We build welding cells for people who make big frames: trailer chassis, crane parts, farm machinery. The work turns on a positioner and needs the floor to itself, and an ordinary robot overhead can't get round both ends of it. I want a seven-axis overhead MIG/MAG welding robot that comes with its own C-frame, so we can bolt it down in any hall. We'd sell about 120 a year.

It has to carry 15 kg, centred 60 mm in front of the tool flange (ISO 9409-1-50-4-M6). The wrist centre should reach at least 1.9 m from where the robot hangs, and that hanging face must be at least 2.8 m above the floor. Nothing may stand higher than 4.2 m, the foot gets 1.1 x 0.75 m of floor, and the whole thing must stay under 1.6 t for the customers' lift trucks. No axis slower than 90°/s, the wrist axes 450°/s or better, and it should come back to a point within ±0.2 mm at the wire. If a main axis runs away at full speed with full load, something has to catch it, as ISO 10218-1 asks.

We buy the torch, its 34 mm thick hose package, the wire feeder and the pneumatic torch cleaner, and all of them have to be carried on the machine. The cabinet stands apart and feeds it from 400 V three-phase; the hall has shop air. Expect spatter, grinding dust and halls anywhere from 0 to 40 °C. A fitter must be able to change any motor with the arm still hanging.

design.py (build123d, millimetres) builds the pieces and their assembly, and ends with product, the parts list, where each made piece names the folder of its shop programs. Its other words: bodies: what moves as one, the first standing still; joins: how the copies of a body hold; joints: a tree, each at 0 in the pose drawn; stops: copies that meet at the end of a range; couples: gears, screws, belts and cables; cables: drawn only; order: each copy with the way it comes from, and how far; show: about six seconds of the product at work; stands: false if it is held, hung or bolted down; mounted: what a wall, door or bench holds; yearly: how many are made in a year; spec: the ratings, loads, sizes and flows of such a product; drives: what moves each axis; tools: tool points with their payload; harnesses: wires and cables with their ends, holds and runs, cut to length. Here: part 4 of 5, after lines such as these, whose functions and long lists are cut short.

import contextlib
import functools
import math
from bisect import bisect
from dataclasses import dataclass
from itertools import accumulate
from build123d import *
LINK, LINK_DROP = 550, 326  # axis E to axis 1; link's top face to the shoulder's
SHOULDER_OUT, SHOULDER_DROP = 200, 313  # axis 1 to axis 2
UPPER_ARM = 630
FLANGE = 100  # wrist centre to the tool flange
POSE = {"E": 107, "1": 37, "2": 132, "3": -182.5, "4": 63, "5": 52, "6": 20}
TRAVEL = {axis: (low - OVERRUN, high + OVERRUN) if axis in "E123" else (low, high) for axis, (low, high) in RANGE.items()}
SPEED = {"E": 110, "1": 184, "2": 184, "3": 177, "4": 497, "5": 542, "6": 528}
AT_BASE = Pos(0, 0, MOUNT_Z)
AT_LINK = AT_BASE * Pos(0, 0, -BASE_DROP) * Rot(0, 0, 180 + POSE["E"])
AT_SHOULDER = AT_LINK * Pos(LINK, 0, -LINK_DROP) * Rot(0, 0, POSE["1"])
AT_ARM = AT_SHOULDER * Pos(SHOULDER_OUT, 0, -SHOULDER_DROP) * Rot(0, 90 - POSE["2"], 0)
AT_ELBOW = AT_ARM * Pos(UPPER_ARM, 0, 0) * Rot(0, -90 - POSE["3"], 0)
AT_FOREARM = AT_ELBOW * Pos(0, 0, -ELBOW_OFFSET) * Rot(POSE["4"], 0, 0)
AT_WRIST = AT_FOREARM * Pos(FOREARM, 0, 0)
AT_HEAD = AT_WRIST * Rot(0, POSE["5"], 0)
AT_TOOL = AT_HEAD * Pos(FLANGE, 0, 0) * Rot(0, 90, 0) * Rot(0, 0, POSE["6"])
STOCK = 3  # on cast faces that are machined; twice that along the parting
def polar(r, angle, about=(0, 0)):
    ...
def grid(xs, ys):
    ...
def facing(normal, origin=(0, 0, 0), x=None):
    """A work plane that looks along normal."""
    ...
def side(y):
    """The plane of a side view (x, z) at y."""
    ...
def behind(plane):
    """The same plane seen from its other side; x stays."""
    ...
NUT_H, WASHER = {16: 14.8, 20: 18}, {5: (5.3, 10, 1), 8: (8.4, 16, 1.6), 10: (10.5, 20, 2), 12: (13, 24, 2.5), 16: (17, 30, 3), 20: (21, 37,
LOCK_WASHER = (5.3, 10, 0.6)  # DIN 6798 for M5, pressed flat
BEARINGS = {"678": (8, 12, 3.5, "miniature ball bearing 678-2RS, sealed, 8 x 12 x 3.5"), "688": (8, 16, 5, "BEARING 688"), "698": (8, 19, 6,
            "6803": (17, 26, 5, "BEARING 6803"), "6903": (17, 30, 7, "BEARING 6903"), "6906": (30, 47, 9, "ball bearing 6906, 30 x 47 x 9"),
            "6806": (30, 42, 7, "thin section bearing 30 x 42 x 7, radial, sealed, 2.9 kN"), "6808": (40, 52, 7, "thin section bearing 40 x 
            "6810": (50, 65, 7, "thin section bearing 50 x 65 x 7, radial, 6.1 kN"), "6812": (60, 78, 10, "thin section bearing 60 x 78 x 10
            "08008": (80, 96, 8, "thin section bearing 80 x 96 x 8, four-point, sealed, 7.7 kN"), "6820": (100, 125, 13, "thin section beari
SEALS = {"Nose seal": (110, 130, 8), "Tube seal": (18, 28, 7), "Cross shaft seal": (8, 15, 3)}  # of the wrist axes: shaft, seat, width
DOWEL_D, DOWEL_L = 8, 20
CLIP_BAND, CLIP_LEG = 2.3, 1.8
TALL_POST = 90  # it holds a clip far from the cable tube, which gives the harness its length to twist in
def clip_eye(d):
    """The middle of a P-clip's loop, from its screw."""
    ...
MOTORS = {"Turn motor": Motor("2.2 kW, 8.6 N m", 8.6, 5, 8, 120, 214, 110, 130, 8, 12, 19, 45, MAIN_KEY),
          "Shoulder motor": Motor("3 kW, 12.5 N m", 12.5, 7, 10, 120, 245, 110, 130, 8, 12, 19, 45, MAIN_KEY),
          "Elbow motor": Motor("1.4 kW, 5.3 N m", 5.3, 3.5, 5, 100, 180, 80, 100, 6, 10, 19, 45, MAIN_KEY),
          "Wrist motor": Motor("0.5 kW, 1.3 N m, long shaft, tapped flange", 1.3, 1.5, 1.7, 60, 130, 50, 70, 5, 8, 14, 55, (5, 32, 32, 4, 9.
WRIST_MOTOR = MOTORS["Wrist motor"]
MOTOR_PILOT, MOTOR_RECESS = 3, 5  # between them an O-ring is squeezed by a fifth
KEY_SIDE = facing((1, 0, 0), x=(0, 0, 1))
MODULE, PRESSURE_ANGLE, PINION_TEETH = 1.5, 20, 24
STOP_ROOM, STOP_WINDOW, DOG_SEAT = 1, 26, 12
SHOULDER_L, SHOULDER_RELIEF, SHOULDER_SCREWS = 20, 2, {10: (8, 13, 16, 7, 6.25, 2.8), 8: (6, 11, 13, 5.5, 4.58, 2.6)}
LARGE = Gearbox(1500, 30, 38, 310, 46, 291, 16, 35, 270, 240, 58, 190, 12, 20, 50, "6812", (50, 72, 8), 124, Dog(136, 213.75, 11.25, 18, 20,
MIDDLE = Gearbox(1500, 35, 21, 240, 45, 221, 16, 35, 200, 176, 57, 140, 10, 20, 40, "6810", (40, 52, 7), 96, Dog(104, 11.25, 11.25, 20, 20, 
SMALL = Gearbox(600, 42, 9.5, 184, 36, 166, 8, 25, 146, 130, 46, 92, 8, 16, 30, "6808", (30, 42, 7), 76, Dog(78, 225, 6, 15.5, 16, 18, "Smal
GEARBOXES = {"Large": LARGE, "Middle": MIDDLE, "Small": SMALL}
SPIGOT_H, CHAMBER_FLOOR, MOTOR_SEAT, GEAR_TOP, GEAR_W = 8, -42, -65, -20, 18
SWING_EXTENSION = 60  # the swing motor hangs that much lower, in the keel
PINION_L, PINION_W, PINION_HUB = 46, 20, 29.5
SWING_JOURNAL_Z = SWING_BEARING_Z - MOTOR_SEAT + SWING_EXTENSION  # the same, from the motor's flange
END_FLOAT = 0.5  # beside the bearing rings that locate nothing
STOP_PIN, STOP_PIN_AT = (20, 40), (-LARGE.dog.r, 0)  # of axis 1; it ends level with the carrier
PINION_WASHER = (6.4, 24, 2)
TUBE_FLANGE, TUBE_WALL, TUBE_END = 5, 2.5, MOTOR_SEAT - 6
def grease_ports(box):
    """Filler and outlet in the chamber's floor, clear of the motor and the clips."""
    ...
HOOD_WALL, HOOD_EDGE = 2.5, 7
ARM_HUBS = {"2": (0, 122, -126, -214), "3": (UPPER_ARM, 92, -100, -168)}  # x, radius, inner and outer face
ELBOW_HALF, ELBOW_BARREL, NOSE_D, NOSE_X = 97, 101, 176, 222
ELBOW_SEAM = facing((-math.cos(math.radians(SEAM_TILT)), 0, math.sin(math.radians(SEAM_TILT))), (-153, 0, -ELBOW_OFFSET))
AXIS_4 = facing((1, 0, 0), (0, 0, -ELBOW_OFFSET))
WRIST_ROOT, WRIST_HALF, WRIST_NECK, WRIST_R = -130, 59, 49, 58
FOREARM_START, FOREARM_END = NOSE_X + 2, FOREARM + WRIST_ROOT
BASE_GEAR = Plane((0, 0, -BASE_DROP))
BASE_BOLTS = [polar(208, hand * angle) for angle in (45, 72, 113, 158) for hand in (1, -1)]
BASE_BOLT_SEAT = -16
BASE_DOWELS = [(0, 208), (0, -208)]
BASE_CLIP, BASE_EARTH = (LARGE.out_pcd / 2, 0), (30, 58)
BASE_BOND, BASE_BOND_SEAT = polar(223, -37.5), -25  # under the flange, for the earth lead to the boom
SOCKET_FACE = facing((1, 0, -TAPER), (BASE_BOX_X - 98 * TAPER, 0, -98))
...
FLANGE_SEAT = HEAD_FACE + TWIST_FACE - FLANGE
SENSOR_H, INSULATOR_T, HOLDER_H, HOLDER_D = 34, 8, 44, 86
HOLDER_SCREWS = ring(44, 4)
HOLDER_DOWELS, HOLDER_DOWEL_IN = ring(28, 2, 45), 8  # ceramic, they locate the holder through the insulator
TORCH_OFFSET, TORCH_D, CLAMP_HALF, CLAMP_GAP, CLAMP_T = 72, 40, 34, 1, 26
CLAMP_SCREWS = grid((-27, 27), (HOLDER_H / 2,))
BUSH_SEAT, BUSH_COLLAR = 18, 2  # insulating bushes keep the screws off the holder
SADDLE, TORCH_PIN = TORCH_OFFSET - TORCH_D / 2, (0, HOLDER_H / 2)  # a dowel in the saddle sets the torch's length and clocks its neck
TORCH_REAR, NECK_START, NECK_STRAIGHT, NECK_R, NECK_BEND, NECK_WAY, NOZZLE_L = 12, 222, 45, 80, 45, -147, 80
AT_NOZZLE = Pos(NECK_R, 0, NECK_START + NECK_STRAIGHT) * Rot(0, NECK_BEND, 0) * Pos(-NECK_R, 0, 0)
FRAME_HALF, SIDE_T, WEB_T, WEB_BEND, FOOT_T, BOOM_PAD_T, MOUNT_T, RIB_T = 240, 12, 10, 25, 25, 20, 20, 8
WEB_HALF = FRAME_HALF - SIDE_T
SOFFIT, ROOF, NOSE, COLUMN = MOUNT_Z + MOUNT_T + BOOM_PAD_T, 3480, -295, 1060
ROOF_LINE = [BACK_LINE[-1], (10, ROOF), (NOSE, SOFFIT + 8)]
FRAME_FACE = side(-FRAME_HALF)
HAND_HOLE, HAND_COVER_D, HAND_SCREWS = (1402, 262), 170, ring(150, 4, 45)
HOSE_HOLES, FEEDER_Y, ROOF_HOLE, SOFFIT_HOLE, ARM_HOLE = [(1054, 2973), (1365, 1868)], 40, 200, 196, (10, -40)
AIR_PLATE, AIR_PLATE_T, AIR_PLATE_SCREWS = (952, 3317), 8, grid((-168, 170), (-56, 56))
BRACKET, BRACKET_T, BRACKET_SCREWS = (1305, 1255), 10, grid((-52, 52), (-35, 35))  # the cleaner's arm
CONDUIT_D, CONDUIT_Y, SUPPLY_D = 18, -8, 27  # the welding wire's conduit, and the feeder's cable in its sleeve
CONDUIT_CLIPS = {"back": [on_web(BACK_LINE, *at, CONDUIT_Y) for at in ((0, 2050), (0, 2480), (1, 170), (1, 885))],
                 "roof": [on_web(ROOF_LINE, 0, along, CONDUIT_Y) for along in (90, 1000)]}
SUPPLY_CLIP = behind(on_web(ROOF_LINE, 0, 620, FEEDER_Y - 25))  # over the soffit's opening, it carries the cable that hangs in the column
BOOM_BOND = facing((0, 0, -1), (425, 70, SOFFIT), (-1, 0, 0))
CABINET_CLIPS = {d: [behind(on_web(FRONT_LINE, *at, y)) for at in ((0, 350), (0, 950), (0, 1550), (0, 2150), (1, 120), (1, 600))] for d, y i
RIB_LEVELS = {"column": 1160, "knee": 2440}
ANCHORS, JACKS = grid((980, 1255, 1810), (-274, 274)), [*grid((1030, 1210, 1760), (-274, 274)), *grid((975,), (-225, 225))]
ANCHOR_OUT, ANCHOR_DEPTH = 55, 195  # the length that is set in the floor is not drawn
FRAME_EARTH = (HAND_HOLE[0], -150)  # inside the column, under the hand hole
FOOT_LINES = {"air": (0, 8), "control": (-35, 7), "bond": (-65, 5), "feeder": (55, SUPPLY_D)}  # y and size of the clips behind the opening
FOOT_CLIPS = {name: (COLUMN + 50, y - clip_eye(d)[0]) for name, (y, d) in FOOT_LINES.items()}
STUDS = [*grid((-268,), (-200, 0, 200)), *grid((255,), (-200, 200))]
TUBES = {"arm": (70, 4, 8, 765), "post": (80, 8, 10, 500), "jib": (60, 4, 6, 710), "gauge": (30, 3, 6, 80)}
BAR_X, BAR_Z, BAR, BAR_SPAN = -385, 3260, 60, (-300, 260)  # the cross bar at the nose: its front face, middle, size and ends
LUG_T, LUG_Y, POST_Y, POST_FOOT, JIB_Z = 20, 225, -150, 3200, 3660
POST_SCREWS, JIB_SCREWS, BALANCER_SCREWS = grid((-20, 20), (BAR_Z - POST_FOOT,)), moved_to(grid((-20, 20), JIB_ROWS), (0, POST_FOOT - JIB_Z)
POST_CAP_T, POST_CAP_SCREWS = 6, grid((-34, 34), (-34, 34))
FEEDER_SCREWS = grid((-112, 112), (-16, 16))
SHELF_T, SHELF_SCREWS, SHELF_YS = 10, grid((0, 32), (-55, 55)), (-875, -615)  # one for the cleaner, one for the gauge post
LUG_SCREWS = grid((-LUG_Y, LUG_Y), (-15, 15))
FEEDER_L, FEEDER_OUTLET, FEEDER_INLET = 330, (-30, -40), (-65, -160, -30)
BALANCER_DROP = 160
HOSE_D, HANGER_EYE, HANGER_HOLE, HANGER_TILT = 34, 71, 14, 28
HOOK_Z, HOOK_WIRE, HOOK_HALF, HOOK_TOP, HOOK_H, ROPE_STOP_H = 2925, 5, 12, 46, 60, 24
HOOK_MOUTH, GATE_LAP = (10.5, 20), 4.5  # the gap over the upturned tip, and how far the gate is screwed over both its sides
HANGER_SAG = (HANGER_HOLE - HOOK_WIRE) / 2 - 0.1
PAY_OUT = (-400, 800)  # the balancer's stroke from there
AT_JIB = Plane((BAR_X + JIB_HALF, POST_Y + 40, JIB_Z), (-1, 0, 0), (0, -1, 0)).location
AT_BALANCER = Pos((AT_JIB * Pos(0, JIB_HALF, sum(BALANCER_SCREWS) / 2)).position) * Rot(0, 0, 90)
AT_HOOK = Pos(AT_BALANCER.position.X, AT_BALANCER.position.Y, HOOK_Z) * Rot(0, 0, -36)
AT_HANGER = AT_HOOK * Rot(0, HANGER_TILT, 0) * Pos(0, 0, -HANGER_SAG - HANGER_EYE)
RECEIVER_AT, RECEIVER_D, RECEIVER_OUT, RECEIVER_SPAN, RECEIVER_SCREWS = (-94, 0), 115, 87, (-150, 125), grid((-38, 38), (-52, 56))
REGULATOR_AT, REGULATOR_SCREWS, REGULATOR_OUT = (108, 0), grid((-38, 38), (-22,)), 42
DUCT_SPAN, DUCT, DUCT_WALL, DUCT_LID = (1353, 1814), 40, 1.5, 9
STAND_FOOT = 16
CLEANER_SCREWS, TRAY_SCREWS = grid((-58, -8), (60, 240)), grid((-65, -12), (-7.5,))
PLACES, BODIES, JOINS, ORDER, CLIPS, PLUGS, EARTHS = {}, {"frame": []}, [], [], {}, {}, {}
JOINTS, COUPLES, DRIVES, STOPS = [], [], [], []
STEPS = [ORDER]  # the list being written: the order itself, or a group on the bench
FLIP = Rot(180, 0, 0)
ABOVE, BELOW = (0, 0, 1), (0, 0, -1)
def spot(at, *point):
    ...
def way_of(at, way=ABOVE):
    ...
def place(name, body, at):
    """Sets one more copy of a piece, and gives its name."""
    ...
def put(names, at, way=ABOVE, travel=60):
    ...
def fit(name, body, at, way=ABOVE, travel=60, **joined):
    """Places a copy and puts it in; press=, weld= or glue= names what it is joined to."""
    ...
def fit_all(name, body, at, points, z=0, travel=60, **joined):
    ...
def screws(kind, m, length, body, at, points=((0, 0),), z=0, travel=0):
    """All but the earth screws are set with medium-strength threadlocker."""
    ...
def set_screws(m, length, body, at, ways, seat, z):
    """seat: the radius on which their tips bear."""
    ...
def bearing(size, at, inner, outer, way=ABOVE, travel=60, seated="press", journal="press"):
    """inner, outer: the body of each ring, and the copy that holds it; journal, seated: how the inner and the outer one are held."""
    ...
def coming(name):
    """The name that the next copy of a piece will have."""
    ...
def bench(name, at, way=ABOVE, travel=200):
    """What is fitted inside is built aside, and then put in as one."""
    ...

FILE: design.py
def hinge(name, on, moves, at, way=ABOVE):
    limits = {"range": [end - POSE[name[-1]] for end in TRAVEL[name[-1]]]} if name.startswith("axis") else {}
    JOINTS.append({"name": name, "type": "hinge", "on": on, "moves": moves, "at": spot(at), "axis": way_of(at, way), **limits})


def follower(body, on, at, drive, between, way=ABOVE, **how):
    """A shaft that turns with another joint."""
    hinge(body, on, body, at, way)
    COUPLES.append({"follows": body, "drive": drive, "between": between, **how})


def fit_motor(axis, kind, body, at, ratio, limit, clock=0):
    """limit: the rated torque of the reducer behind it; clock: the way of its key."""
    motor, shaft = MOTORS[kind], (f"rotor {axis}", at * Rot(0, 0, clock))
    parts = {part: place(f"{kind} {part}", *shaft if part == "rotor" else (body, at)) for part in ("stator", "rotor", "brake", "encoder")}
    put(parts.values(), at, BELOW)
    _, _, middle, floor, _ = motor.key
    fit("Wrist motor key" if motor is WRIST_MOTOR else "Motor key", shaft[0], shaft[1] * KEY_SIDE.location * Pos(middle, 0, floor), travel=20)
    rated = round(min(0.85 * motor.torque * ratio, limit))
    DRIVES.append({"joint": f"axis {axis}", "by": [parts["stator"], parts["rotor"]], "rated": rated, "peak": round(2.1 * rated), "speed": SPEED[axis], "brake": True,
                   **({"with": f"axis {int(axis) - 1}"} if axis in "56" else {})})
    PLUGS[axis] = motor, parts["brake" if motor.square >= 100 else "encoder"], at
    return parts["rotor"]


def fit_gearbox(axis, size, housing, body, at, link, driven, at_driven, kind, turn=0, drop=0):
    """Seal, bearing, reducer and motor, into the housing. link: what its stop meets; turn: how the motor's sockets are clocked."""
    box, motor, shaft, rotor = GEARBOXES[size], MOTORS[kind], f"input {axis}", f"rotor {axis}"
    floor = CHAMBER_FLOOR - BEARINGS[box.bearing][2]
    fit(f"{size} shaft seal", body, at * Pos(0, 0, floor - 1 - box.seal[2]), travel=130, press=housing)
    # The reducer's sleeve slides into the bearing by hand, in a retaining compound that can be undone: no press force goes through the balls
    bearing(box.bearing, at * Pos(0, 0, floor), (shaft, coming(f"{size} reducer input")), (body, housing), travel=120, journal="glue")
    with bench(f"reducer {axis}", at):
        meshed = at * Rot(0, 0, 180 / box.teeth)
        unit = [place(f"{size} reducer case", body, at), place(f"{size} reducer carrier", driven, at_driven), place(f"{size} reducer input", shaft, meshed)]
        put(unit, at)
        fit(f"{size} O-ring", body, at * Pos(0, 0, -4.35), BELOW)
        wheel = fit(f"{size} centre gear", shaft, meshed, BELOW)
        screws("Sunk", 5, 25, shaft, meshed * FLIP, box.gear_holes, GEAR_W - GEAR_TOP)
        tube = fit(f"{size} cable tube", driven, at_driven, travel=140)
        screws("Sunk", 4, 12, driven, at_driven, box.tube_holes, box.face)
        fit("Diamond pin", driven, at_driven * Pos(*box.dowel, box.face - DOWEL_L / 2), press=unit[1])
        if axis == "1":
            bumpers = [fit("Stop pin 20", body, at * Pos(*STOP_PIN_AT, box.face - STOP_PIN[1]), press=unit[0])] * 2
    screws("Cap", 8, box.grip + 15, body, at, box.case_holes, box.grip, 90)
    if axis != "1":
        bumpers = fit_dog(size, body, at)[::-1 if axis in "E3" else 1]
    STOPS.extend({"joint": f"axis {axis}", "at": end - POSE[axis], "between": [link, bumper]} for end, bumper in zip(TRAVEL[axis], bumpers))
    for end in (Pos(0, 0, box.face), Pos(0, 0, TUBE_END) * FLIP):
        fit(f"{size} tube liner", driven, at_driven * end, travel=70, press=tube, snap=tube)
    seat = at * Pos(box.offset, 0, MOTOR_SEAT - drop) * Rot(0, 0, turn)
    fit(f"Motor O-ring {motor.pilot}", body, seat * Pos(0, 0, (MOTOR_PILOT + MOTOR_RECESS) / 2), BELOW, 320)
    with bench(f"motor {axis}", seat, BELOW, 320):
        fit_motor(axis, kind, body, seat, box.ratio * box.teeth / PINION_TEETH, box.rated)
        pinion = fit_long_pinion(rotor, body, seat) if drop else fit("Pinion", rotor, seat)
        fit("Pinion washer", rotor, seat * Pos(0, 0, PINION_L + drop))
        screws("Cap" if drop else "Button", 6, 20 + drop, rotor, seat, z=PINION_L + drop + PINION_WASHER[2])
    screws("Cap", motor.screw, {8: 25, 6: 20}[motor.screw], body, seat * FLIP, motor.holes, motor.flange, 300)
    follower(shaft, body, at, f"axis {axis}", [unit[2], unit[1]], ratio=box.ratio, unit=True)
    follower(rotor, body, seat * Pos(0, 0, -6), shaft, [pinion, wheel], ratio=-box.teeth / PINION_TEETH)


def fit_dog(size, body, case):
    box = GEARBOXES[size]
    at = case * Pos(0, 0, box.case) * Rot(0, 0, box.dog.angle)
    with bench(f"{size.lower()} stop", at, travel=90):
        dog = fit(f"{size} stop dog", body, at)
        buffers = [fit(box.dog.buffer, body, at * end.location, travel=10, press=dog) for end in box.dog.ends]
    fit_all(f"Shoulder screw {box.dog.shoulder}", body, at, box.dog.holes, DOG_SEAT - SHOULDER_L, 90)
    return buffers


def fit_long_pinion(rotor, body, seat):
    with bench("long pinion", seat, travel=120):
        pinion = fit("Long pinion", rotor, seat)
        bearing("6906", seat * Pos(0, 0, SWING_JOURNAL_Z), (rotor, pinion), (body, None), BELOW)
    return pinion


def carrier_screws(box, body, at, travel):
    """Washers of 300 HV spread the screws' load over the casting."""
    m, seat = box.out_screw, box.face + box.wall
    fit_all(f"Washer M{m}", body, at, box.out_holes, seat, travel)
    screws("Cap", m, {12: 40, 10: 35, 8: 30}[m], body, at, box.out_holes, seat + WASHER[m][2], travel)


def grease_plugs(body, at, points):
    fit_all("Grease plug", body, at * FLIP, points, 56, 15)


def fit_clip(name, body, seat, height, turn, d, way=ABOVE, path=None):
    """A P-clip, on a hexagon post of that height. path: their way in, if it isn't straight."""
    at = seat * Pos(0, 0, height) * Rot(0, 0, turn)
    if height:
        fit(f"Post M5x{height}", body, seat, travel=150)
    CLIPS[name] = {"by": fit(f"P-clip {d}", body, at, way, 120), "at": spot(at, *clip_eye(d)), "along": way_of(at, (0, 1, 0))}
    screws("Cap", 5, 10, body, at, z=CLIP_LEG, travel=120)
    if path:
        STEPS[-1][-3:] = [{"put": step["put"], "path": path} for step in STEPS[-1][-3:]]


def fit_side_clips(body, at, clips):
    """They come in aslant, past the edge of the window."""
    for name, ((x, z), y, *clip) in clips.items():
        fit_clip(name, body, at * FAR_SIDE.location * Pos(x, -z, y), *clip, (-0.2, 0, 1))


def fit_earth(name, at, lug, body="frame"):
    """A serrated washer and a screw of their own, for a ring terminal of that thickness."""
    top = LOCK_WASHER[2]
    washer = fit("Earth lock washer", body, at, travel=160)
    screws("Cap", 5, 10, body, at, z=top + lug, travel=160)
    EARTHS[name] = {"on": washer, "by": "ring M5", "at": spot(at, 0, 0, top), "out": way_of(at, (1, 0, 0)), "row": way_of(at)}


def fit_stop_pad(body, at):
    fit("Stop pad", body, at)
    screws("Sunk", 6, 20, body, at, PAD_SCREWS, PAD_T)


def fit_pulley(name, body, at, shaft=None):
    """A pulley in the elbow; its screw lies in the hub, clear of the belt. shaft: what a slit hub clamps."""
    pulley, kind = fit(name, body, at, travel=90, **({"clamp": shaft} if shaft else {})), PULLEYS[name]
    if kind.screw:
        set_screws(4, 6, body, at, kind.screw[:1], kind.screw[1], kind.screw_z)
    else:
        x, z = kind.clamp_screw
        screws("Cap", 3, 10, body, at * FAR_SIDE.location, [(x, -z)], HUB_JAW)
    return pulley


def fit_cheek_pulley(name, body, at, shaft):
    fit("Cheek key", body, at * KEY_SIDE.location * Pos(CHEEK_OUT + CHEEK_SEAT / 2, 0, CHEEK_KEY_FLOOR), travel=5)
    pulley = fit(name, body, at * Pos(0, 0, CHEEK_OUT + PULLEY_W / 2), travel=30, glue=shaft)
    fit("End washer", body, at * Pos(0, 0, CROSS_END), travel=30)
    screws("Sunk", 3, 10, body, at, z=CROSS_END + END_WASHER[1])
    return pulley


def fit_belt(name, body, at):
    STEPS[-1].append({"put": [place(name, body, at)], "in_place": "wound"})
    return BODIES[body][-1]


def fit_tensioner(name, cheek):
    at = cheek * Pos(*TENSIONER, CHEEK_OUT)
    with bench(name, at, travel=30):
        eccentric = fit("Eccentric", "forearm", at)
        _, roller = bearing("698", at * Pos(0, 0, (PULLEY_W - BELT_W) / 2), ("forearm", eccentric), (name, None), BELOW)
    screws("Sunk", 3, 16, "forearm", cheek, [TENSIONER_SCREW], CHEEK_OUT + ECCENTRIC_H)
    return roller


def fit_mitre(size, bore, body, at, shaft, way=BELOW):
    """Set in retaining compound, with its set screws on flats."""
    wheel = fit(f"Mitre gear {size} {bore}", body, at, way, 45, glue=shaft)
    set_screws(3, 4, body, at, SET_SCREW_WAYS[bore], bore / 2 - FLAT, MITRES[size][3] - 3)
    return wheel


def fit_cross_shaft(size, holder, body, shaft, at, pulley="Pulley 8"):
    """A shaft with its mitre gear on two bearings with a seal between them, in a cartridge or the trunnion."""
    with bench(shaft, at, travel=60):
        seat, meshed = fit(holder, body, at), at * Rot(0, 0, 180 / MITRES[size][1])
        for z in CROSS_BEARINGS:
            bearing("608", at * Pos(0, 0, z), (shaft, coming(f"Cross shaft {size}")), (body, seat), travel=30, seated="glue", journal="glue")
            if z == CROSS_BEARINGS[0]:
                spacer = fit("Bearing spacer", body, at, travel=30, glue=seat)
                fit("Cross shaft seal", body, at * Pos(0, 0, CROSS_BEARINGS[1] - END_FLOAT) * FLIP, BELOW, 30, press=spacer)
        with bench(f"{shaft} gear", at, BELOW, 40):
            axle = fit(f"Cross shaft {size}", shaft, meshed)
            wheel = fit_mitre(size, ROD_D, shaft, meshed, axle, ABOVE if size == "large" else BELOW)
        return wheel, fit_cheek_pulley(pulley, shaft, meshed, axle)


def build_frame():
    """MAG-welded on its side. The diaphragms are welded to the front and both sides through the open back; the back and the roof close the box from outside."""
    floor, near = Location(), (0, -1, 0)
    far_side = fit("Frame side", "frame", side(FRAME_HALF).location)
    front = fit("Frame front", "frame", floor, near, 500, weld=far_side)
    ribs = [fit(f"{name.title()} diaphragm", "frame", Pos(COLUMN + WEB_T, 0, z), near, 500, weld=far_side) for name, z in RIB_LEVELS.items()]
    ribs += [fit("Boom diaphragm", "frame", Plane((320, 0, SOFFIT + WEB_T), (0, 0, 1), (-1, 0, 0)).location, (1, 0, 0), 100, weld=far_side)]
    near_side = fit("Frame side", "frame", side(-WEB_HALF).location)
    webs = [fit(name, "frame", floor, way, 500, weld=far_side) for name, way in (("Frame back", (1, 0, 0)), ("Frame roof", ABOVE))]
    webs += [fit("Foot plate", "frame", floor, BELOW, weld=far_side), fit("Boom pad", "frame", Pos(0, 0, SOFFIT - BOOM_PAD_T), BELOW, weld=far_side)]
    JOINS.extend([rib, front, "weld"] for rib in ribs)
    JOINS.extend([web, near_side, "weld"] for web in (front, *ribs, *webs))
    for y in (-LUG_Y, LUG_Y):
        fit("Nose lug", "frame", side(y + LUG_T / 2).location * Pos(BAR_X + BAR, BAR_Z), (-1, 0, 0), weld="Frame roof-1")
    fit_all("Anchor stud", "frame", floor, ANCHORS, ANCHOR_OUT, ANCHOR_OUT + ANCHOR_DEPTH)
    fit_all("Washer M20", "frame", floor, ANCHORS, FOOT_T)
    fit_all("Nut M20", "frame", floor, ANCHORS, FOOT_T + WASHER[20][2])
    fit_all("Nut M16", "frame", floor, JACKS, FOOT_T)
    fit_all("Hex bolt M16x80", "frame", floor, JACKS, 80, 100)
    fit_earth("frame", Pos(*FRAME_EARTH, FOOT_T) * Rot(0, 0, 170), 1)
    for name, (_, d) in FOOT_LINES.items():
        fit_clip(name, "frame", Pos(*FOOT_CLIPS[name], FOOT_T), 20, 90, d, path=[[0, 0, 45], [-120, 0, 0]])
    fit_clip("boom", "frame", SUPPLY_CLIP.offset(WEB_T).location, 20, 90, SUPPLY_D)
    for k, seat in enumerate(CONDUIT_CLIPS["back"] + CONDUIT_CLIPS["roof"]):
        fit_clip(f"conduit {k + 1}", "frame", seat.location, 30, 90, CONDUIT_D)
    for d, seats in CABINET_CLIPS.items():
        for k, seat in enumerate(seats):
            fit_clip(f"cabinet {d} {k + 1}", "frame", seat.location, 0, 90, d)
    fit_earth("boom", BOOM_BOND.location, 1)
    under = AT_BASE * FLIP
    fit_all("Stud M16x75", "frame", under, STUDS, 35, 100)
    mount = fit("Mounting plate", "frame", AT_BASE, BELOW, 80)
    fit_all("Washer M16", "frame", under, STUDS)
    fit_all("Nut M16", "frame", under, STUDS, WASHER[16][2])
    fit_all("Dome nut M16", "frame", under, STUDS, WASHER[16][2] + NUT_H[16])
    for pin, at in zip(("Dowel 8x20", "Collared diamond pin"), BASE_DOWELS):  # one locates the base, the other only clocks it
        fit(pin, "frame", under * Pos(*at, -DOWEL_L / 2), press=mount)
    for at in (FRAME_FACE.location * Pos(*HAND_HOLE), side(FRAME_HALF).location * Pos(*HAND_HOLE) * FLIP):
        fit("Hand cover", "frame", at)
        screws("Button", 6, 12, "frame", at, HAND_SCREWS, 2)


def build_link():
    gears, carrier = AT_LINK * SWING_GEAR.location, AT_BASE * BASE_GEAR.location
    hinge("axis E", "frame", "link", AT_LINK * Pos(0, 0, 20))
    link = fit("Swing link", "link", AT_LINK)
    grease_plugs("link", gears, [SWING_FILLER])
    fit("Grease plug", "link", AT_LINK * SWING_OUTLET.location)
    fit_gearbox("E", "Large", link, "link", gears, "Base-1", "frame", carrier, "Turn motor", 180, SWING_EXTENSION)
    fit_stop_pad("link", AT_LINK * LINK_PAD_FACE.location)
    tip = AT_LINK * TIP_GEAR.location
    STEPS[-1].append({"put": [place("Stop finger", "link", tip * FINGER_FACE.location)], "path": [[0, 0, FINGER_SLOT - LARGE.case], way_of(tip, (70, 0, 0)), [0, 0, 130]]})
    for plane in FINGER_SCREWS:
        screws("Sunk", 6, 25, "link", tip * plane.location)
    fit("Base", "frame", AT_BASE, travel=80)
    carrier_screws(LARGE, "frame", carrier, 200)
    fit_clip("base", "frame", carrier * Pos(*BASE_CLIP, LARGE.face + LARGE.wall), TALL_POST, 90, 18)
    fit_earth("base", carrier * Pos(*BASE_EARTH, LARGE.face + LARGE.wall), 0.8)
    fit_clip("keel", "link", AT_LINK * Pos(*LINK_CLIPS[0], MOTOR_SEAT) * FLIP, TALL_POST, 90, 18)
    fit_earth("flange", AT_BASE * Pos(*BASE_BOND, BASE_BOND_SEAT) * FLIP * Rot(0, 0, 30), 1)
    fit("Rating plate", "frame", AT_BASE * RATING_FACE.location)
    screws("Button", 4, 8, "frame", AT_BASE * RATING_FACE.location, RATING_SCREWS, 1.5)


def build_shoulder():
    turn, lift, carrier = AT_SHOULDER * TURN_GEAR.location, AT_SHOULDER * LIFT_GEAR.location, AT_LINK * TIP_GEAR.location
    hinge("axis 1", "link", "shoulder", AT_SHOULDER * Pos(0, 0, 20))
    hinge("axis 2", "shoulder", "upper arm", lift * Pos(0, 0, 20))
    with bench("shoulder", AT_SHOULDER, BELOW, 100):
        shoulder = fit("Shoulder", "shoulder", AT_SHOULDER)
        fit("Grease plug", "shoulder", AT_SHOULDER * SHOULDER_OUTLET.location)
        grease_plugs("shoulder", lift, grease_ports(MIDDLE))
        fit("Grease plug", "shoulder", AT_SHOULDER * SHOULDER_PLUG.location)
        fit_gearbox("1", "Large", shoulder, "shoulder", turn, "Stop finger-1", "link", carrier, "Turn motor")
        fit_gearbox("2", "Middle", shoulder, "shoulder", lift, "Upper arm-1", "upper arm", AT_ARM * ARM_GEARS["2"][1].location, "Shoulder motor")
        fit_side_clips("shoulder", AT_SHOULDER, SHOULDER_CLIPS)
        fit_stop_pad("shoulder", AT_SHOULDER * SHOULDER_PAD_FACE.location)
    carrier_screws(LARGE, "link", carrier, 200)
    fit_clip("tip", "link", carrier * Pos(*LINK_CLIPS[1], LARGE.face + LARGE.wall), TALL_POST, 80, 17)

def build_arm():
    gears, roll, forearm = AT_ELBOW * ELBOW_GEAR.location, AT_ELBOW * AXIS_4.location, AT_FOREARM * Plane.YZ.location
    hubs = {axis: AT_ARM * plane.location for axis, (_, plane) in ARM_GEARS.items()}
    hinge("axis 3", "upper arm", "elbow", gears * Pos(0, 0, 15))
    hinge("axis 4", "elbow", "forearm", roll * Pos(0, 0, ROLL_SEAT + 10))
    arm = fit("Upper arm", "upper arm", AT_ARM, (0, -1, 0), 30)
    carrier_screws(MIDDLE, "upper arm", hubs["2"], 120)
    fit_all("Arm plug", "upper arm", AT_ARM * Plane.XZ.location, ARM_PLUGS, ARM_PLUG_SEAT, press=arm)
    with bench("elbow", AT_ELBOW, (0, 1, 0), 30):
        elbow = fit("Elbow housing", "elbow", AT_ELBOW)
        grease_plugs("elbow", gears, grease_ports(SMALL))
        fit_gearbox("3", "Small", elbow, "elbow", gears, arm, "upper arm", hubs["3"], "Elbow motor", 90)
        fit_side_clips("elbow", AT_ELBOW, ELBOW_CLIPS)
        (x, z), y, height = LOOP_POST
        post = AT_ELBOW * FAR_SIDE.location * Pos(x, -z, y) * Rot(0, 0, 30)
        CLIPS["loop"] = {"tie": fit(f"Post M5x{height}", "elbow", post, travel=150), "at": spot(post, 0, 10.5, height - 8), "along": way_of(post)}
        with bench("roll unit", roll, travel=370):
            seat, back = Pos(0, 0, ROLL_SEAT), AT_ELBOW * DRIVE_FACE.location
            unit = [place("Roll unit housing", "elbow", roll * seat), place("Roll unit output", "forearm", forearm * seat), place("Roll unit input", "roll shaft", roll * seat)]
            shaft = fit("Roll shaft", "roll shaft", back)
            bearing("6803", back * Pos(0, 0, ROLL_SHAFT_START - 3), ("bend tube", "Bend tube-1"), ("roll shaft", shaft), BELOW)
            put(unit, roll)
            screws("Cap", 3, 10, "roll shaft", back, ROLL_IN_HOLES, ROLL_SHAFT_START + 4, 290)
            guard = roll * seat * Pos(0, 0, -ROLL_BACK) * FLIP
            fit("Shaft guard", "elbow", guard, travel=270)
            screws("Sunk", 3, 10, "elbow", guard, SHAFT_GUARD_HOLES, SHAFT_GUARD_FLANGE[1])
        screws("Cap", 4, 20, "elbow", roll, ROLL_HOLES, ROLL_SEAT + 9, 110)
        follower("roll shaft", "elbow", roll * seat, "axis 4", [unit[2], unit[1]], BELOW, ratio=WAVE_RATIO, unit=True)
        bearing("6820", roll * Pos(0, 0, NOSE_BEARING), ("forearm", "Forearm-1"), ("elbow", elbow), seated="glue")
        fit("Nose seal", "elbow", roll * Pos(0, 0, NOSE_X) * FLIP, BELOW, press=elbow)
        with bench("forearm", AT_FOREARM, (1, 0, 0), 80):
            fit("Forearm", "forearm", AT_FOREARM)
            fit("Wear sleeve", "forearm", forearm * Pos(0, 0, FOREARM_START - WEAR_W), BELOW, 80, glue="Forearm-1")
        screws("Cap", 4, 20, "forearm", forearm, ROLL_OUT_HOLES, ROLL_FACE + 12, 500)
    carrier_screws(SMALL, "upper arm", hubs["3"], 100)
    for axis, (box, _) in ARM_GEARS.items():
        fit_clip(f"hub {axis}", "upper arm", hubs[axis] * Pos(*ARM_CLIPS[axis], box.face + box.wall), {"2": 30, "3": 15}[axis], 90, 13)
    fit_earth("arm", hubs["2"] * Pos(*ARM_EARTH, MIDDLE.face + MIDDLE.wall) * Rot(0, 0, 30), 0.8, "upper arm")


AT_SHAFTS = AT_WRIST * behind(Plane.YZ).offset(-CROSS_X).location
AT_TUBE, AT_ROD = AT_SHAFTS * Rot(0, 0, 292.5), AT_SHAFTS * Rot(0, 0, 330)
MOTOR_CLOCK, HUB_CLOCK = -70, 180  # the pulleys' screws face the elbow's open side


def build_wrist():
    root, shafts = AT_WRIST * Plane.YZ.offset(WRIST_ROOT).location, AT_SHAFTS
    near, far, head = AT_WRIST * NEAR_SIDE.location, AT_WRIST * FAR_SIDE.location, AT_HEAD * FAR_SIDE.location
    neck, cross, belts = AT_HEAD * Plane.YZ.location, Pos(CROSS_X, 0), Pos(0, 0, CHEEK_OUT + PULLEY_W / 2)
    with bench("wrist", root, travel=850):
        body = fit("Wrist body", "forearm", AT_WRIST)
        bearing("688", shafts * Pos(0, 0, ROD_SPAN[0]), ("twist rod", "Twist rod-1"), ("forearm", body), travel=80, seated="glue", journal="glue")
        with bench("head", AT_HEAD, (1, 0, 0), 140):
            fit("Wrist head", "head", AT_HEAD)
            for port in HEAD_PORTS:
                fit("Grease plug", "head", AT_HEAD * port.offset(-0.5).location)
        for port in BODY_PORTS:
            fit("Grease plug", "forearm", AT_WRIST * port.location)
        seat = Pos(0, 0, -CARTRIDGE_SEAT)
        bend = [place("Bend unit housing", "forearm", far * seat), place("Bend unit output", "head", head * seat), place("Bend unit input", "bend input", far * seat)]
        put(bend, near)
        screws("Sunk", 3, 10, "forearm", near, BEND_HOLES, CHEEK_OUT)
        screws("Cap", 5, 12, "head", head, BEND_OUT_HOLES, HEAD_WEB[1], 80)
        bend_pulley = fit_cheek_pulley("Plain pulley 8", "bend input", near, bend[2])
        bearing("688", neck * Pos(0, 0, HEAD_BEARING), ("twist input", "Twist unit input-1"), ("head", "Wrist head-1"), seated="glue")
        twist = [place("Twist unit housing", "head", neck * Pos(0, 0, HEAD_FACE)), place("Twist unit output", "tool", AT_TOOL * Pos(0, 0, HEAD_FACE - FLANGE)),
                 place("Twist unit input", "twist input", neck * Pos(0, 0, HEAD_FACE))]
        put(twist, neck)
        screws("Cap", 4, 40, "head", neck, TWIST_HOLES, HEAD_FACE + 30.5)
        head_mitre = place(f"Mitre gear small {ROD_D}", "twist input", neck)
        STEPS[-1].append({"put": [head_mitre], "path": [way_of(neck, (0, 0, -11)), way_of(head, (0, 0, 70))]})
        JOINS.append([head_mitre, twist[2], "glue"])
        set_screws(3, 4, "twist input", neck, SET_SCREW_WAYS[ROD_D], ROD_D / 2 - FLAT, MITRES["small"][3] - 3)
        bearing("08008", far * Pos(0, 0, 36.5), ("head", "Trunnion-1"), ("forearm", body), journal="glue")
        idler = fit_cross_shaft("small", "Trunnion", "head", "twist idler", head, "Plain pulley 8")
        screws("Cap", 3, 12, "head", head, TRUNNION_HOLES, 40)
        with bench("wrist shafts", shafts, travel=80):
            flange = fit("Wrist flange", "forearm", root)
            bearing("6903", root * Pos(0, 0, FLANGE_BEARING), ("bend tube", "Bend tube-1"), ("forearm", flange))
            fit("Tube seal", "forearm", root * Pos(0, 0, TUBE_SEAL_TOP - SEALS["Tube seal"][2]), BELOW, press=flange)
            tube = fit("Bend tube", "bend tube", AT_TUBE)
            tube_mitre = fit_mitre("large", TUBE_D, "bend tube", AT_TUBE, tube)
            bearing("678", shafts * Pos(0, 0, TUBE_SPAN[0]), ("twist rod", "Twist rod-1"), ("bend tube", tube), BELOW)
            with bench("bushed rod", shafts, travel=900):
                inner = fit("Twist rod", "twist rod", AT_ROD)
                for bush, way in zip(ROD_BUSHES, (BELOW, ABOVE)):
                    fit("Rod bush", "twist rod", shafts * Pos(0, 0, bush), way, 340, glue=inner)
            fit("Needle bearing", "bend tube", shafts * Pos(0, 0, TUBE_SHOULDERS[1]), press=tube)
            fit("Rod spacer", "twist rod", shafts, BELOW, glue=inner)
            rod_mitre = fit_mitre("small", ROD_D, "twist rod", AT_ROD * FLIP, inner, ABOVE)
        screws("Cap", 6, 20, "forearm", root * FLIP, BODY_SCREWS, -4)
        bend_cross = fit_cross_shaft("large", "Cartridge", "forearm", "bend cross", near * cross)
        twist_cross = fit_cross_shaft("small", "Cartridge", "forearm", "twist cross", far * cross)
        for cheek in (near, far):
            screws("Sunk", 3, 10, "forearm", cheek * cross, CARTRIDGE_HOLES, CHEEK_OUT)
        bend_belt, twist_belt = (fit_belt("Cheek belt", "forearm", cheek * belts) for cheek in (near, far))
        fit_all("Dowel 4x10", "tool", AT_TOOL, TWIST_DOWELS, FLANGE_SEAT - 6, press=twist[1])
        flange = fit("Tool flange", "tool", AT_TOOL)
        screws("Sunk", 4, 12, "tool", AT_TOOL, TWIST_OUT_HOLES, -6)
        fit("Dowel 6x12", "tool", AT_TOOL * Pos(*TOOL_PIN, -6), press=flange)
    screws("Cap", 6, 16, "forearm", root, FOREARM_SCREWS, 5, 20)
    bend_roller, twist_roller = fit_tensioner("bend roller", near), fit_tensioner("twist roller", far)
    for cheek in (near, far):
        at = cheek * Pos(0, 0, CHEEK_OUT)
        cover = fit("Wrist cover", "forearm", at)
        screws("Sunk", 4, 20, "forearm", at, COVER_SCREWS, COVER_T)
        fit("Wrist strip", "forearm", at * Pos(0, 0, COVER_T))
        screws("Button", 4, 25, "forearm", at, STRIP_SCREWS, COVER_T + 2)
        fit_all("Hole plug", "forearm", at, COVER_PLUGS, COVER_T, press=cover)
        fit("Peep plug", "forearm", at * Pos(*COVER_PEEP, COVER_T), press=cover)
    hinge("axis 5", "forearm", "head", far)
    hinge("axis 6", "head", "tool", AT_TOOL * Pos(0, 0, -20))
    # Each train is tied to its own axis. Axes 4 and 5 also turn the axes behind them by a fiftieth, which the controller takes out
    follower("bend input", "forearm", near * Pos(0, 0, CARTRIDGE_SEAT), "axis 5", [bend[2], bend[1]], ratio=WAVE_RATIO, unit=True)
    follower("bend cross", "forearm", near * cross * Pos(0, 0, 38), "bend input", [bend_cross[1], bend_pulley], belt=bend_belt)
    follower("bend roller", "forearm", near * belts * Pos(*TENSIONER), "bend input", [bend_roller, bend_pulley], belt=bend_belt, crossed=True)
    follower("bend tube", "forearm", shafts * Pos(0, 0, 32), "bend cross", [tube_mitre, bend_cross[0]], ratio=-1)
    follower("twist input", "head", neck * Pos(0, 0, HEAD_FACE), "axis 6", [twist[2], twist[1]], ratio=-WAVE_RATIO, unit=True)
    follower("twist idler", "head", head * Pos(0, 0, 38), "twist input", [idler[0], head_mitre], ratio=-1)
    follower("twist cross", "forearm", far * cross * Pos(0, 0, 38), "twist idler", [twist_cross[1], idler[1]], belt=twist_belt)
    follower("twist roller", "forearm", far * belts * Pos(*TENSIONER), "twist cross", [twist_roller, twist_cross[1]], belt=twist_belt, crossed=True)
    follower("twist rod", "forearm", shafts * Pos(0, 0, -21), "twist cross", [rod_mitre, twist_cross[0]], ratio=1)


def build_wrist_drives():
    """The motors are plugged while their plate stands behind the elbow; nothing on the shafts is pressed, so that it comes off again by hand."""
    back = AT_ELBOW * DRIVE_FACE.location
    seats = {axis: back * Pos(*at) for axis, at in WRIST_MOTORS.items()}
    bearing("6803", back * Pos(0, 0, REAR_STEADY), ("bend tube", "Bend tube-1"), ("roll shaft", "Roll shaft-1"), travel=90)
    fit_all("Dowel 6x20", "elbow", back, DRIVE_DOWELS, -DRIVE_DOWEL_IN, 90, press="Elbow housing-1")
    with bench("wrist motors", back, travel=260):
        motor_plate = fit("Motor plate", "elbow", back)
        bearing("6806", back * Pos(0, 0, 1), ("roll shaft", None), ("elbow", motor_plate))
        for axis, seat in seats.items():
            fit_motor(axis, "Wrist motor", "elbow", seat, WAVE_RATIO, WAVE_TORQUE[axis], MOTOR_CLOCK)
            fit_all("Washer M5", "elbow", seat, WRIST_MOTOR.holes, MOTOR_GRIP)
            screws("Button", 5, 12, "elbow", seat, WRIST_MOTOR.holes, MOTOR_GRIP + WASHER[5][2], 60)
    screws("Cap", 6, 20, "elbow", back, DRIVE_SCREWS, DRIVE_PLATE_T, 90)
    fit("Roll key", "roll shaft", back * KEY_SIDE.location * Pos(ROLL_KEY_Z, 0, ROLL_KEY_FLOOR), travel=10)
    trains = {"4": ("Roll motor pulley", "Roll belt", "Roll pulley", "roll shaft", 0, None),
              "5": ("Pulley 14", "Motor belt", "Pulley 17", "bend tube", HUB_CLOCK, "Bend tube-1"),
              "6": ("Pulley 14", "Motor belt", "Clamp pulley 8", "twist rod", HUB_CLOCK, "Twist rod-1")}
    for axis, (driver, belt, driven, shaft, clock, clamped) in trains.items():
        level = Pos(0, 0, BELT_LEVELS[axis])
        pulleys = [fit_pulley(driver, f"rotor {axis}", seats[axis] * level * Rot(0, 0, MOTOR_CLOCK)), fit_pulley(driven, shaft, back * level * Rot(0, 0, clock), clamped)]
        follower(f"rotor {axis}", "elbow", seats[axis], shaft, pulleys, belt=fit_belt(belt, "elbow", back * level * Rot(0, 0, DRIVE_BELTS[axis][2])))


AT_SOCKETS = AT_BASE * SOCKET_FACE.location
AT_BOARD = AT_SOCKETS * Pos(*BOARD_AT, -BOARD_POST) * Rot(0, 180, 0)
AT_EARTH_BAR = AT_SOCKETS * Pos(*EARTH_BAR_AT) * FLIP


def build_covers():
    with bench("socket plate", AT_SOCKETS, travel=60):
        fit("Socket plate", "frame", AT_SOCKETS)
        for kind, (at, _) in SOCKETS.items():
            fit(f"{kind} socket", "frame", AT_SOCKETS * Pos(*at, SOCKET_PLATE_T))
        screws("Cap", 4, 10, "frame", AT_SOCKETS, SOCKET_HOLES, SOCKET_PLATE_T + 4, 40)
        fit("Earth bar", "frame", AT_EARTH_BAR)
        screws("Cap", 4, 16, "frame", AT_EARTH_BAR, EARTH_BAR_HOLES, EARTH_BAR_H)
        fit_all("Post M3x10", "frame", AT_BOARD, BOARD_HOLES, -BOARD_POST)
        fit("Encoder board", "frame", AT_BOARD)
        screws("Cap", 3, 6, "frame", AT_BOARD, BOARD_HOLES, BOARD_T)
    screws("Cap", 5, 16, "frame", AT_SOCKETS, SOCKET_SCREWS, SOCKET_PLATE_T)
    fit("Link hood", "link", AT_LINK, BELOW, 200)
    for plane in HOOD_SCREWS:
        screws("Button", 5, 12, "link", AT_LINK * plane.location)
    fit("Link lid", "link", AT_LINK * LID_FACE.location)
    screws("Button", 5, 12, "link", AT_LINK * LID_FACE.location, LID_SCREWS, 2)
    for axis, (_, _, holes) in CAPS.items():
        x, _, _, outer = ARM_HUBS[axis]
        at = AT_ARM * side(outer + CAP_RECESS).location * Pos(x, 0)
        fit(f"Axis {axis} cap", "upper arm", at)
        screws("Button", 4, 12, "upper arm", at, holes, CAP_RIM)
    fit("Belt guard", "elbow", AT_ELBOW * DRIVE_FACE.offset(STOCK).location)
    screws("Button", 4, 8, "elbow", AT_ELBOW * DRIVE_FACE.location, GUARD_SCREWS, STOCK + 2, 60)
    fit("Elbow hood", "elbow", AT_ELBOW * ELBOW_SEAM.location)
    screws("Button", 4, 12, "elbow", AT_ELBOW * ELBOW_SEAM.location, ELBOW_HOOD_SCREWS, HOOD_WALL, 60)
    fit("Elbow hatch", "elbow", AT_ELBOW * FAR_SIDE.offset(ELBOW_HALF).location)
    screws("Button", 5, 12, "elbow", AT_ELBOW * FAR_SIDE.location, HATCH_SCREWS, ELBOW_HALF + 2)
    fit("Elbow back cover", "elbow", AT_ELBOW * BACK_FACE.location)
    screws("Button", 4, 12, "elbow", AT_ELBOW * BACK_FACE.location, BACK_SCREWS, 2)
    fit("Arm plug", "elbow", AT_ELBOW * NOSE_PLUG.location, press="Elbow housing-1")


AT_TORCH = AT_TOOL * Pos(TORCH_OFFSET, 0) * Rot(0, 0, NECK_WAY)


def build_torch():
    holder = AT_TOOL * Pos(0, 0, SENSOR_H + INSULATOR_T)
    sensor = fit("Collision sensor", "tool", AT_TOOL)
    screws("Cap", 6, 16, "tool", AT_TOOL, TOOL_HOLES, 10, 60)
    for pin, (x, y) in zip(("Ceramic dowel", "Ceramic diamond pin"), HOLDER_DOWELS):
        fit(pin, "tool", AT_TOOL * facing(ABOVE, (x, y, SENSOR_H - HOLDER_DOWEL_IN), (y, -x, 0)).location, press=sensor)
    fit("Insulator", "tool", AT_TOOL * Pos(0, 0, SENSOR_H))
    saddle = fit("Torch holder", "tool", holder)
    fit("Dowel 6x12", "tool", holder * Plane.YZ.location * Pos(*TORCH_PIN, SADDLE - 8), press=saddle)
    fit_all("Insulating bush", "tool", holder, HOLDER_SCREWS, BUSH_SEAT)
    screws("Cap", 6, 40, "tool", holder, HOLDER_SCREWS, BUSH_SEAT + BUSH_COLLAR, 80)
    put([place("Torch body", "tool", AT_TORCH), place("Torch neck", "tool", AT_TORCH), place("Torch nozzle", "tool", AT_TORCH * AT_NOZZLE)], holder, (1, 0, 0))
    fit("Torch clamp", "tool", holder, (1, 0, 0), clamp="Torch body-1")
    screws("Cap", 6, 40, "tool", holder * Plane.YZ.location, CLAMP_SCREWS, TORCH_OFFSET + CLAMP_T)


AT_BAR = behind(Plane.YZ).offset(-BAR_X).location * Pos(0, -BAR_Z)
AT_FEEDER = AT_BAR * Pos(FEEDER_Y, 0)
AT_AIR = FRAME_FACE.location * Pos(*AIR_PLATE, AIR_PLATE_T)
AT_CLEANER = Pos(BRACKET[0], SHELF_YS[0], BRACKET[1] + TUBES["arm"][0] / 2 + SHELF_T)


def build_equipment():
    post = Pos(BAR_X - 40, POST_Y, POST_FOOT) * Rot(0, 0, 180)
    (x, z), (u, w, _) = ROOF_LINE[1], (Vector(ROOF_LINE[2]) - Vector(ROOF_LINE[1])).normalized()
    fit("Roof grommet", "frame", Plane((x, 0, z), (u, 0, w), (-w, 0, u)).location * Pos(ROOF_HOLE, FEEDER_Y) * FLIP, snap="Frame roof-1")
    fit("Cross bar", "frame", AT_BAR)
    screws("Cap", 10, 80, "frame", AT_BAR, LUG_SCREWS)
    fit("Wire feeder", "frame", AT_FEEDER)
    screws("Cap", 8, 25, "frame", AT_FEEDER, FEEDER_SCREWS, 8)
    fit("Gallows post", "frame", post, (1, 0, 0))
    screws("Cap", 10, 25, "frame", post * Plane.YZ.location, POST_SCREWS, TUBES["post"][1] - 40, 120)
    fit("Gallows cap", "frame", post * FLIP)
    screws("Button", 4, 12, "frame", post * FLIP, POST_CAP_SCREWS, POST_CAP_T)
    fit("Gallows jib", "frame", AT_JIB, (-1, 0, 0))
    screws("Cap", 6, 12, "frame", post * behind(Plane.YZ).location, JIB_SCREWS, 40 + TUBES["jib"][1], 70)
    gate = place("Hook gate", "hook", AT_HOOK * Pos(0, HOOK_HALF))
    put([place("Balancer", "frame", AT_BALANCER), place("Balancer hook", "hook", AT_HOOK), gate, place("Rope stop", "hook", AT_HOOK)], AT_BALANCER, BELOW)
    screws("Cap", 6, 12, "frame", AT_BALANCER, grid((-20, 20), (0,)), TUBES["jib"][1], 70)
    up, across = polar(HANGER_SAG, HANGER_TILT)  # with the gate screwed back, the eye is lifted over the hook's tip
    STEPS[-1].append({"put": [place("Hose hanger", "hanger", AT_HANGER)], "path": [way_of(AT_HOOK, (across, 0, up + HANGER_SAG)), way_of(AT_HOOK, (0, 50, 0))],
                      "aside": {gate: [0, 0, HOOK_MOUTH[1] - HOOK_MOUTH[0] + GATE_LAP]}})
    JOINTS.append({"name": "balancer", "type": "cord", "on": "frame", "moves": "hook", "at": spot(AT_BALANCER, 0, 0, -BALANCER_DROP), "axis": BELOW, "range": PAY_OUT, "holds_by": "load"})
    JOINTS.append({"name": "hanger", "type": "ball", "on": "hook", "moves": "hanger", "at": spot(AT_HOOK), "axis": [0, 0, 1], "slack": True})
    with bench("air set", AT_AIR, travel=60):
        fit("Air plate", "frame", AT_AIR * Pos(0, 0, -AIR_PLATE_T))
        fit("Air receiver", "frame", AT_AIR * Pos(*RECEIVER_AT))
        screws("Sunk", 6, 20, "frame", AT_AIR * Pos(*RECEIVER_AT) * FLIP, [(x, -y) for x, y in RECEIVER_SCREWS], AIR_PLATE_T)
        fit("Air regulator", "frame", AT_AIR * Pos(*REGULATOR_AT))
        screws("Cap", 5, 10, "frame", AT_AIR * Pos(*REGULATOR_AT), REGULATOR_SCREWS, 4)
    screws("Cap", 8, 20, "frame", AT_AIR, AIR_PLATE_SCREWS)
    fit_all("Side grommet", "frame", FRAME_FACE.location, HOSE_HOLES, snap="Frame side-2")
    fit("Hose duct", "frame", Pos(HOSE_HOLES[1][0], -FRAME_HALF - 20, DUCT_SPAN[0]), (0, -1, 0), glue="Frame side-2")
    at = FRAME_FACE.location * Pos(*BRACKET)
    with bench("cleaner arm", at, travel=60):
        flange = fit("Bracket flange", "frame", at)
        arm = fit("Cleaner arm", "frame", at * Pos(0, 0, BRACKET_T), weld=flange)
        shelves = [fit("Shelf", "frame", AT_CLEANER * Pos(0, y - SHELF_YS[0], -SHELF_T), weld=arm) for y in SHELF_YS]
        fit("Gauge post", "frame", AT_CLEANER * Pos(0, SHELF_YS[1] - SHELF_YS[0]), weld=shelves[1])
    screws("Cap", 8, 20, "frame", at, BRACKET_SCREWS, BRACKET_T, 200)
    fit("Arm grommet", "frame", PLACES["Cleaner arm"][0] * facing((0, 1, 0)).location * Pos(*ARM_HOLE, TUBES["arm"][0] / 2), travel=20, snap=arm)


def build_cleaner():
    with bench("cleaner", AT_CLEANER, (1, 0, 0), 80):
        fit("Cleaner stand", "frame", AT_CLEANER)
        fit("Cleaner housing", "frame", AT_CLEANER, (-1, 0, 0))
        screws("Cap", 6, 80, "frame", AT_CLEANER * Plane.YZ.location, CLEANER_SCREWS, -15)
    screws("Cap", 8, 25, "frame", AT_CLEANER, SHELF_SCREWS, STAND_FOOT)
    fit("Cleaner tray", "frame", AT_CLEANER, BELOW)
    screws("Cap", 5, 12, "frame", AT_CLEANER * behind(Plane.YZ).location, TRAY_SCREWS, 138)


build_frame()
build_equipment()
with bench("robot", AT_BASE, BELOW, 40):
    build_link()
    build_shoulder()
    build_arm()
    build_wrist()
    build_wrist_drives()
    build_covers()
for bolt in BASE_BOLTS:
    ORDER.append({"put": [place("Cap screw M16x35", "frame", AT_BASE * Pos(*bolt, BASE_BOLT_SEAT) * FLIP)], "path": [[0, 0, -75], [0, math.copysign(300, bolt[1]), 0]]})
build_torch()
build_cleaner()


# ---------------------------------------------------------------- hose package
HOSE_WRAP = [((500, 2, 83), (0.76, 0.65, -0.08)), ((590, 80, 6), (0.55, 0.08, -0.83)), ((695, 50, -84), (0.8, -0.4, -0.35))]  # round the forearm
# The package comes ready-made with the torch: the wire's Bowden liner, current lead, gas hose and sensor pair in one jacket.
CONDUIT_RISE = [((1875, -750, 1370), (0, 0, 1)), ((1880, -660, 1570), (0, 0.85, 0.5)), ((1850, -400, 1650), (-0.25, 0.93, 0.27)), ((1775, -190, 1745), (-0.3, 0.8, 0.5))]
CABLES = [
    {"d": HOSE_D, "finish": "black rubber",
     "through": [["frame", spot(AT_FEEDER, *FEEDER_OUTLET, FEEDER_L + 60), way_of(AT_FEEDER)], ["frame", [-930, -200, 3075], [0.25, -0.65, -0.7]],
                 ["frame", [-725, -470, 2870], [0.8, -0.6, 0]], ["hanger", spot(AT_HANGER), way_of(AT_HANGER, (1, 0, 0))],
                 *(["forearm", spot(AT_FOREARM, *at), way_of(AT_FOREARM, way)] for at, way in HOSE_WRAP), ["tool", spot(AT_TORCH, 0, 0, TORCH_REAR), way_of(AT_TORCH)]]},
    {"d": 3, "finish": "steel", "through": [["frame", spot(AT_BALANCER, 0, 0, -BALANCER_DROP), BELOW], ["hook", spot(AT_HOOK, 0, 0, HOOK_H + ROPE_STOP_H), BELOW]]},
    # The welding wire's Bowden conduit: from the hood of the drum, which stands apart, up the back and along the roof to the feeder
    {"d": CONDUIT_D, "finish": "black rubber",
     "through": [*(["frame", at, way] for at, way in CONDUIT_RISE), *(["frame", clip["at"], [-v for v in clip["along"]]] for name, clip in CLIPS.items() if name.startswith("conduit")),
                 ["frame", spot(AT_FEEDER, *FEEDER_INLET), way_of(AT_FEEDER)]]}]


# ---------------------------------------------------------------- wiring
# The cabinet, which stands apart, feeds the two sockets on the base:
#   400 V three-phase from seven servo amplifiers on a 560 V link: U, V and W to each motor's power plug, by the motor socket.
#     Rated / peak amps: axes E and 1 5 / 12, axis 2 7 / 16, axis 3 3.5 / 8, axes 4 to 6 1.5 / 4.
#   24 V, 5 A: each amplifier's brake output, 0.7 A at most, on a pair of its own in the same plug. The brakes close without current.
#   5 V, 1 A: by the signal socket to J8 of the encoder board, fused there, and on from J1 to J7 with each encoder's RS-485 pair.
#     Every screen ends on that board, whose plated holes bond it to the socket plate, and goes on through the signal socket.
#   3.6 V from the lithium cell on that board, behind a resistor and a diode, keeps the turn counters alive. It is changed with the 5 V on.
#   Earth: from the motor socket's leading contact to the bar on the socket plate, and from there to the base, the upper arm and each motor, which bonds its casting.
#   24 V through the collision sensor's closed contact, by the hose package and the feeder's cable, to the stop circuit.
# The two-channel stop circuit lies in the cabinet: it takes the torque off all amplifiers and cuts the brake supply.
GAUGES = {"E": 18, "1": 18, "2": 16, "3": 20, "4": 22, "5": 22, "6": 22}
# The power plugs are M17, 6 + PE, and on the wrist motors M12 M-coded, 5 + PE; the earth wire has the leading contact, which lies on the motor's frame
PHASES, BRAKE_LEADS, MOTOR_EARTH = {1: ("U", "black"), 2: ("V", "brown"), 3: ("W", "grey")}, {4: ("BRAKE+", "red"), 5: ("BRAKE-", "blue")}, "PE"
PAIRS = {"DP": "green", "DN": "yellow"}


def led(at, *points):
    return [spot(at, *point) for point in points]

def socket_end(kind, count, rows, pitch):
    at = PLACES[f"{kind} socket"][0] * Pos(0, 0, SOCKET_BACK)
    pins = {str(k + 1): spot(at, pitch * (k // rows - (count / rows - 1) / 2), pitch * (k % rows - (rows - 1) / 2), 0) for k in range(count)}
    return {"on": f"{kind} socket-1", "by": "ferrule", "at": spot(at), "out": way_of(at, BELOW), "pins": pins}


def motor_ends():
    """The plugs in the elbow get their housings after the leads are threaded through axis 3."""
    for axis, (motor, copy, at) in PLUGS.items():
        for name, plug, (mouth, way) in zip(("motor", "encoder"), ("M17 7" if motor.square >= 100 else "M12 power 6", "M12 8"), motor.sockets):
            yield f"{name} {axis}", {"on": copy, "by": plug, "at": spot(at, *mouth), "out": way_of(at, way), "keyed": "numbered marker sleeve",
                                     "fitted_in_place": copy in BODIES["elbow"]}


def bar_end(*ways):
    pins = {str(k): spot(AT_EARTH_BAR, *at, EARTH_BAR_H) for k, at in enumerate(ways, 1)}
    return {"on": "Earth bar-1", "by": "ferrule", "at": spot(AT_EARTH_BAR, *ways[len(ways) // 2], EARTH_BAR_H), "out": way_of(AT_EARTH_BAR), "pins": pins}


def motor_wires():
    for k, axis in enumerate(POSE):
        leads = [(pin, *lead, GAUGES[axis], PLUGS[axis][0].amps) for pin, lead in PHASES.items()] + [(pin, *lead, 22, 0.7) for pin, lead in BRAKE_LEADS.items()]
        for contact, (pin, net, colour, gauge, amps) in enumerate(leads, len(leads) * k + 1):
            yield [f"{net}_{axis}", f"power.{contact}", f"motor {axis}.{pin}", f"AWG{gauge} PTFE 600 V flex {colour}", amps]
        yield ["PE", f"bar.{k + 1}", f"motor {axis}.{MOTOR_EARTH}", f"AWG{GAUGES[axis]} PTFE 600 V flex green-yellow"]


def encoder_cable(axis):
    cores = [("+5V", "red", 0.08), ("GND", "blue", 0.08), ("VBAT", "pink", 0), *((f"{net}_{axis}", colour, 0) for net, colour in PAIRS.items()), ("SCREEN", "black", 0)]
    return {"kind": "3x2x0.14 screened robot cable", "d": 4, "from": f"board {axis}", "to": f"encoder {axis}",
            "cores": [[net, str(pin), str(pin), colour, amps] for pin, (net, colour, amps) in enumerate(cores, 1)]}


def link_pair(axis, first):
    return {"kind": "1x2x0.14 twisted pair", "d": 2.4, "from": "board", "to": "socket",
            "cores": [[f"{net}_{axis}", str(pin), str(pin), colour, 0] for pin, (net, colour) in enumerate(PAIRS.items(), first)]}


def braided(*via):
    return {"via": list(via), "cover": "braid"}


def sleeved(*via):
    """In the open shoulder and elbow, a closed sleeve is the 400 V wires' second insulation, and keeps spatter off."""
    return {"via": list(via), "cover": "sleeve"}


def port(copy, at, point, way, by="fitting"):
    return {"on": copy, "by": by, "at": spot(at, *point), "out": way_of(at, way)}


def floor_end(line):
    """Where a line leaves the column's foot for the floor duct."""
    return {"by": "open", "at": [960, *CLIPS[line]["at"][1:]], "out": [1, 0, 0]}


def service(name, kind, d, start, end, *via, **cover):
    return {"name": name, "ends": {"start": start, "end": end}, "holds": {line: clip for line, clip in CLIPS.items() if line in via},
            "runs": [{"via": ["start", *via, "end"], **cover}], "cables": [{"kind": kind, "d": d, "from": "start", "to": "end"}]}


FOOT_TAIL = 152
BOARD_TAILS = {"E": 190, "1": 185, "2": 192, "3": 185, "4": 190, "5": 194, "6": 200}  # long enough to plug with the plate held off
# Loops in the elbow's nose let the wrist motors be plugged behind the elbow: lengths, and the way of the loops
WRIST_TAILS = {"4": (240, 245, [(104, 62, -175), (108, 58, -228), (106, 30, -258)]),
               "5": (347, 340, [(112, -10, -142), (116, -55, -185), (116, -25, -248), (112, 35, -238)]),
               "6": (265, 245, [(96, 45, -180), (98, 25, -232), (104, -25, -236)])}
# The harness is clamped at both sides of each joint, untwisted with the axis in the middle of its range. Between the clamps it hangs free, its wires loose and greased in their cover.
# 310, 385, 250 and 330 mm of it lie along axes E, 1, 2 and 3, and take 450 degrees a metre at most each way, where the encoder cables bear 500
ARM_RUNS = [
    ["bar", 265, *led(AT_BASE, (190, 52, -50), (120, 58, -108)), "earth"],
    braided("bar", 195, *led(AT_BASE, (180, 40, -22)), "base"),
    braided("power", 230, *led(AT_BASE, (196, -22, -136), (165, -12, -76)), "base"),
    *([f"board {axis}", length, spot(AT_BASE, 165, 40 - 10 * k, -36), "base"] for k, (axis, length) in enumerate(BOARD_TAILS.items())),
    braided("base", 480, *led(AT_BASE, (25, 4, -46), (0, 0, -110)), *led(AT_LINK, (0, 0, -105), (20, 0, -154)), "keel"),
    braided("keel", 265, *led(AT_LINK, (126, -16, -182), (100, -36, -208), (-10, -20, -194)), "motor E"),
    ["keel", 260, *led(AT_LINK, (126, 16, -182), (100, 36, -208), (-8, 20, -202)), "encoder E"],
    sleeved("keel", 368, "tip"),
    sleeved("tip", 478, *led(AT_LINK, (LINK - 20, 3, -164), (LINK, 0, -230)), *led(AT_SHOULDER, (0, 0, -70)), "neck"),
    sleeved("neck", 195, *led(AT_SHOULDER, (8, 14, -260), (32, 55, -245), (32, 66, -195)), "turn"),
    sleeved("turn", 310, *led(AT_SHOULDER, (-50, 76, -132), (-150, 70, -120), (-184, 10, -122)), "motor 1"),
    ["turn", 310, *led(AT_SHOULDER, (-50, 80, -138), (-150, 72, -132), (-180, 40, -136)), "encoder 1"],
    sleeved("neck", 260, *led(AT_SHOULDER, (14, 6, -258), (48, 18, -244), (72, 26, -196), (100, 50, -180)), "motor 2"),
    ["neck", 235, *led(AT_SHOULDER, (14, 8, -262), (50, 26, -254), (72, 52, -210)), "encoder 2"],
    sleeved("neck", 250, *led(AT_SHOULDER, (16, 10, -274), (60, 46, -322), (110, 82, -358)), "lift"),
    sleeved("lift", 368, *led(AT_SHOULDER, (190, 78, -322), (SHOULDER_OUT, 20, -SHOULDER_DROP)), *led(AT_ARM, (0, -130, 0), (14, -176, 5)), "hub 2"),
    ["hub 2", 155, *led(AT_ARM, (100, -184, 0), (70, -174, -25)), "arm"],
    sleeved("hub 2", 540, *led(AT_ARM, (160, -176, 15), (350, -145, 15)), "hub 3"),
    sleeved("hub 3", 425, *led(AT_ARM, (UPPER_ARM - 4, -130, 5), (UPPER_ARM, -98, 0)), *led(AT_ELBOW, (0, 14, 0), (-5, 115, -7), (12, 154, 22), (29, 122, 49)), "loop"),
    sleeved("loop", 126, *led(AT_ELBOW, (40, 44, 35)), "elbow"),
    sleeved("elbow", 115, *led(AT_ELBOW, (88, 32, -50), (74, 42, -84)), "motor 3"),
    ["elbow", 88, *led(AT_ELBOW, (82, 44, -50)), "encoder 3"],
    sleeved("elbow", 95, *led(AT_ELBOW, (87, 30, -60)), "wrist"),
    *(sleeved("wrist", length, *led(AT_ELBOW, *loop), f"motor {axis}") for axis, (length, _, loop) in WRIST_TAILS.items()),
    *(["wrist", length, *led(AT_ELBOW, *loop), f"encoder {axis}"] for axis, (_, length, loop) in WRIST_TAILS.items())]

# Shop air comes up inside the column to the receiver, and goes by the regulator down the column, the duct and the arm to the cleaner.
# The cleaner's 24 V valve cable, and the feeder's cable from the welding power source, leave the column's foot with it
AT_RECEIVER, AT_REGULATOR = AT_AIR * Pos(*RECEIVER_AT, RECEIVER_OUT), AT_AIR * Pos(*REGULATOR_AT, REGULATOR_OUT) * Pos(0, 14)
UPPER_HOLE, LOWER_HOLE = (FRAME_FACE.location * Pos(*at) for at in HOSE_HOLES)
AT_ARM_TUBE = PLACES["Cleaner arm"][0]
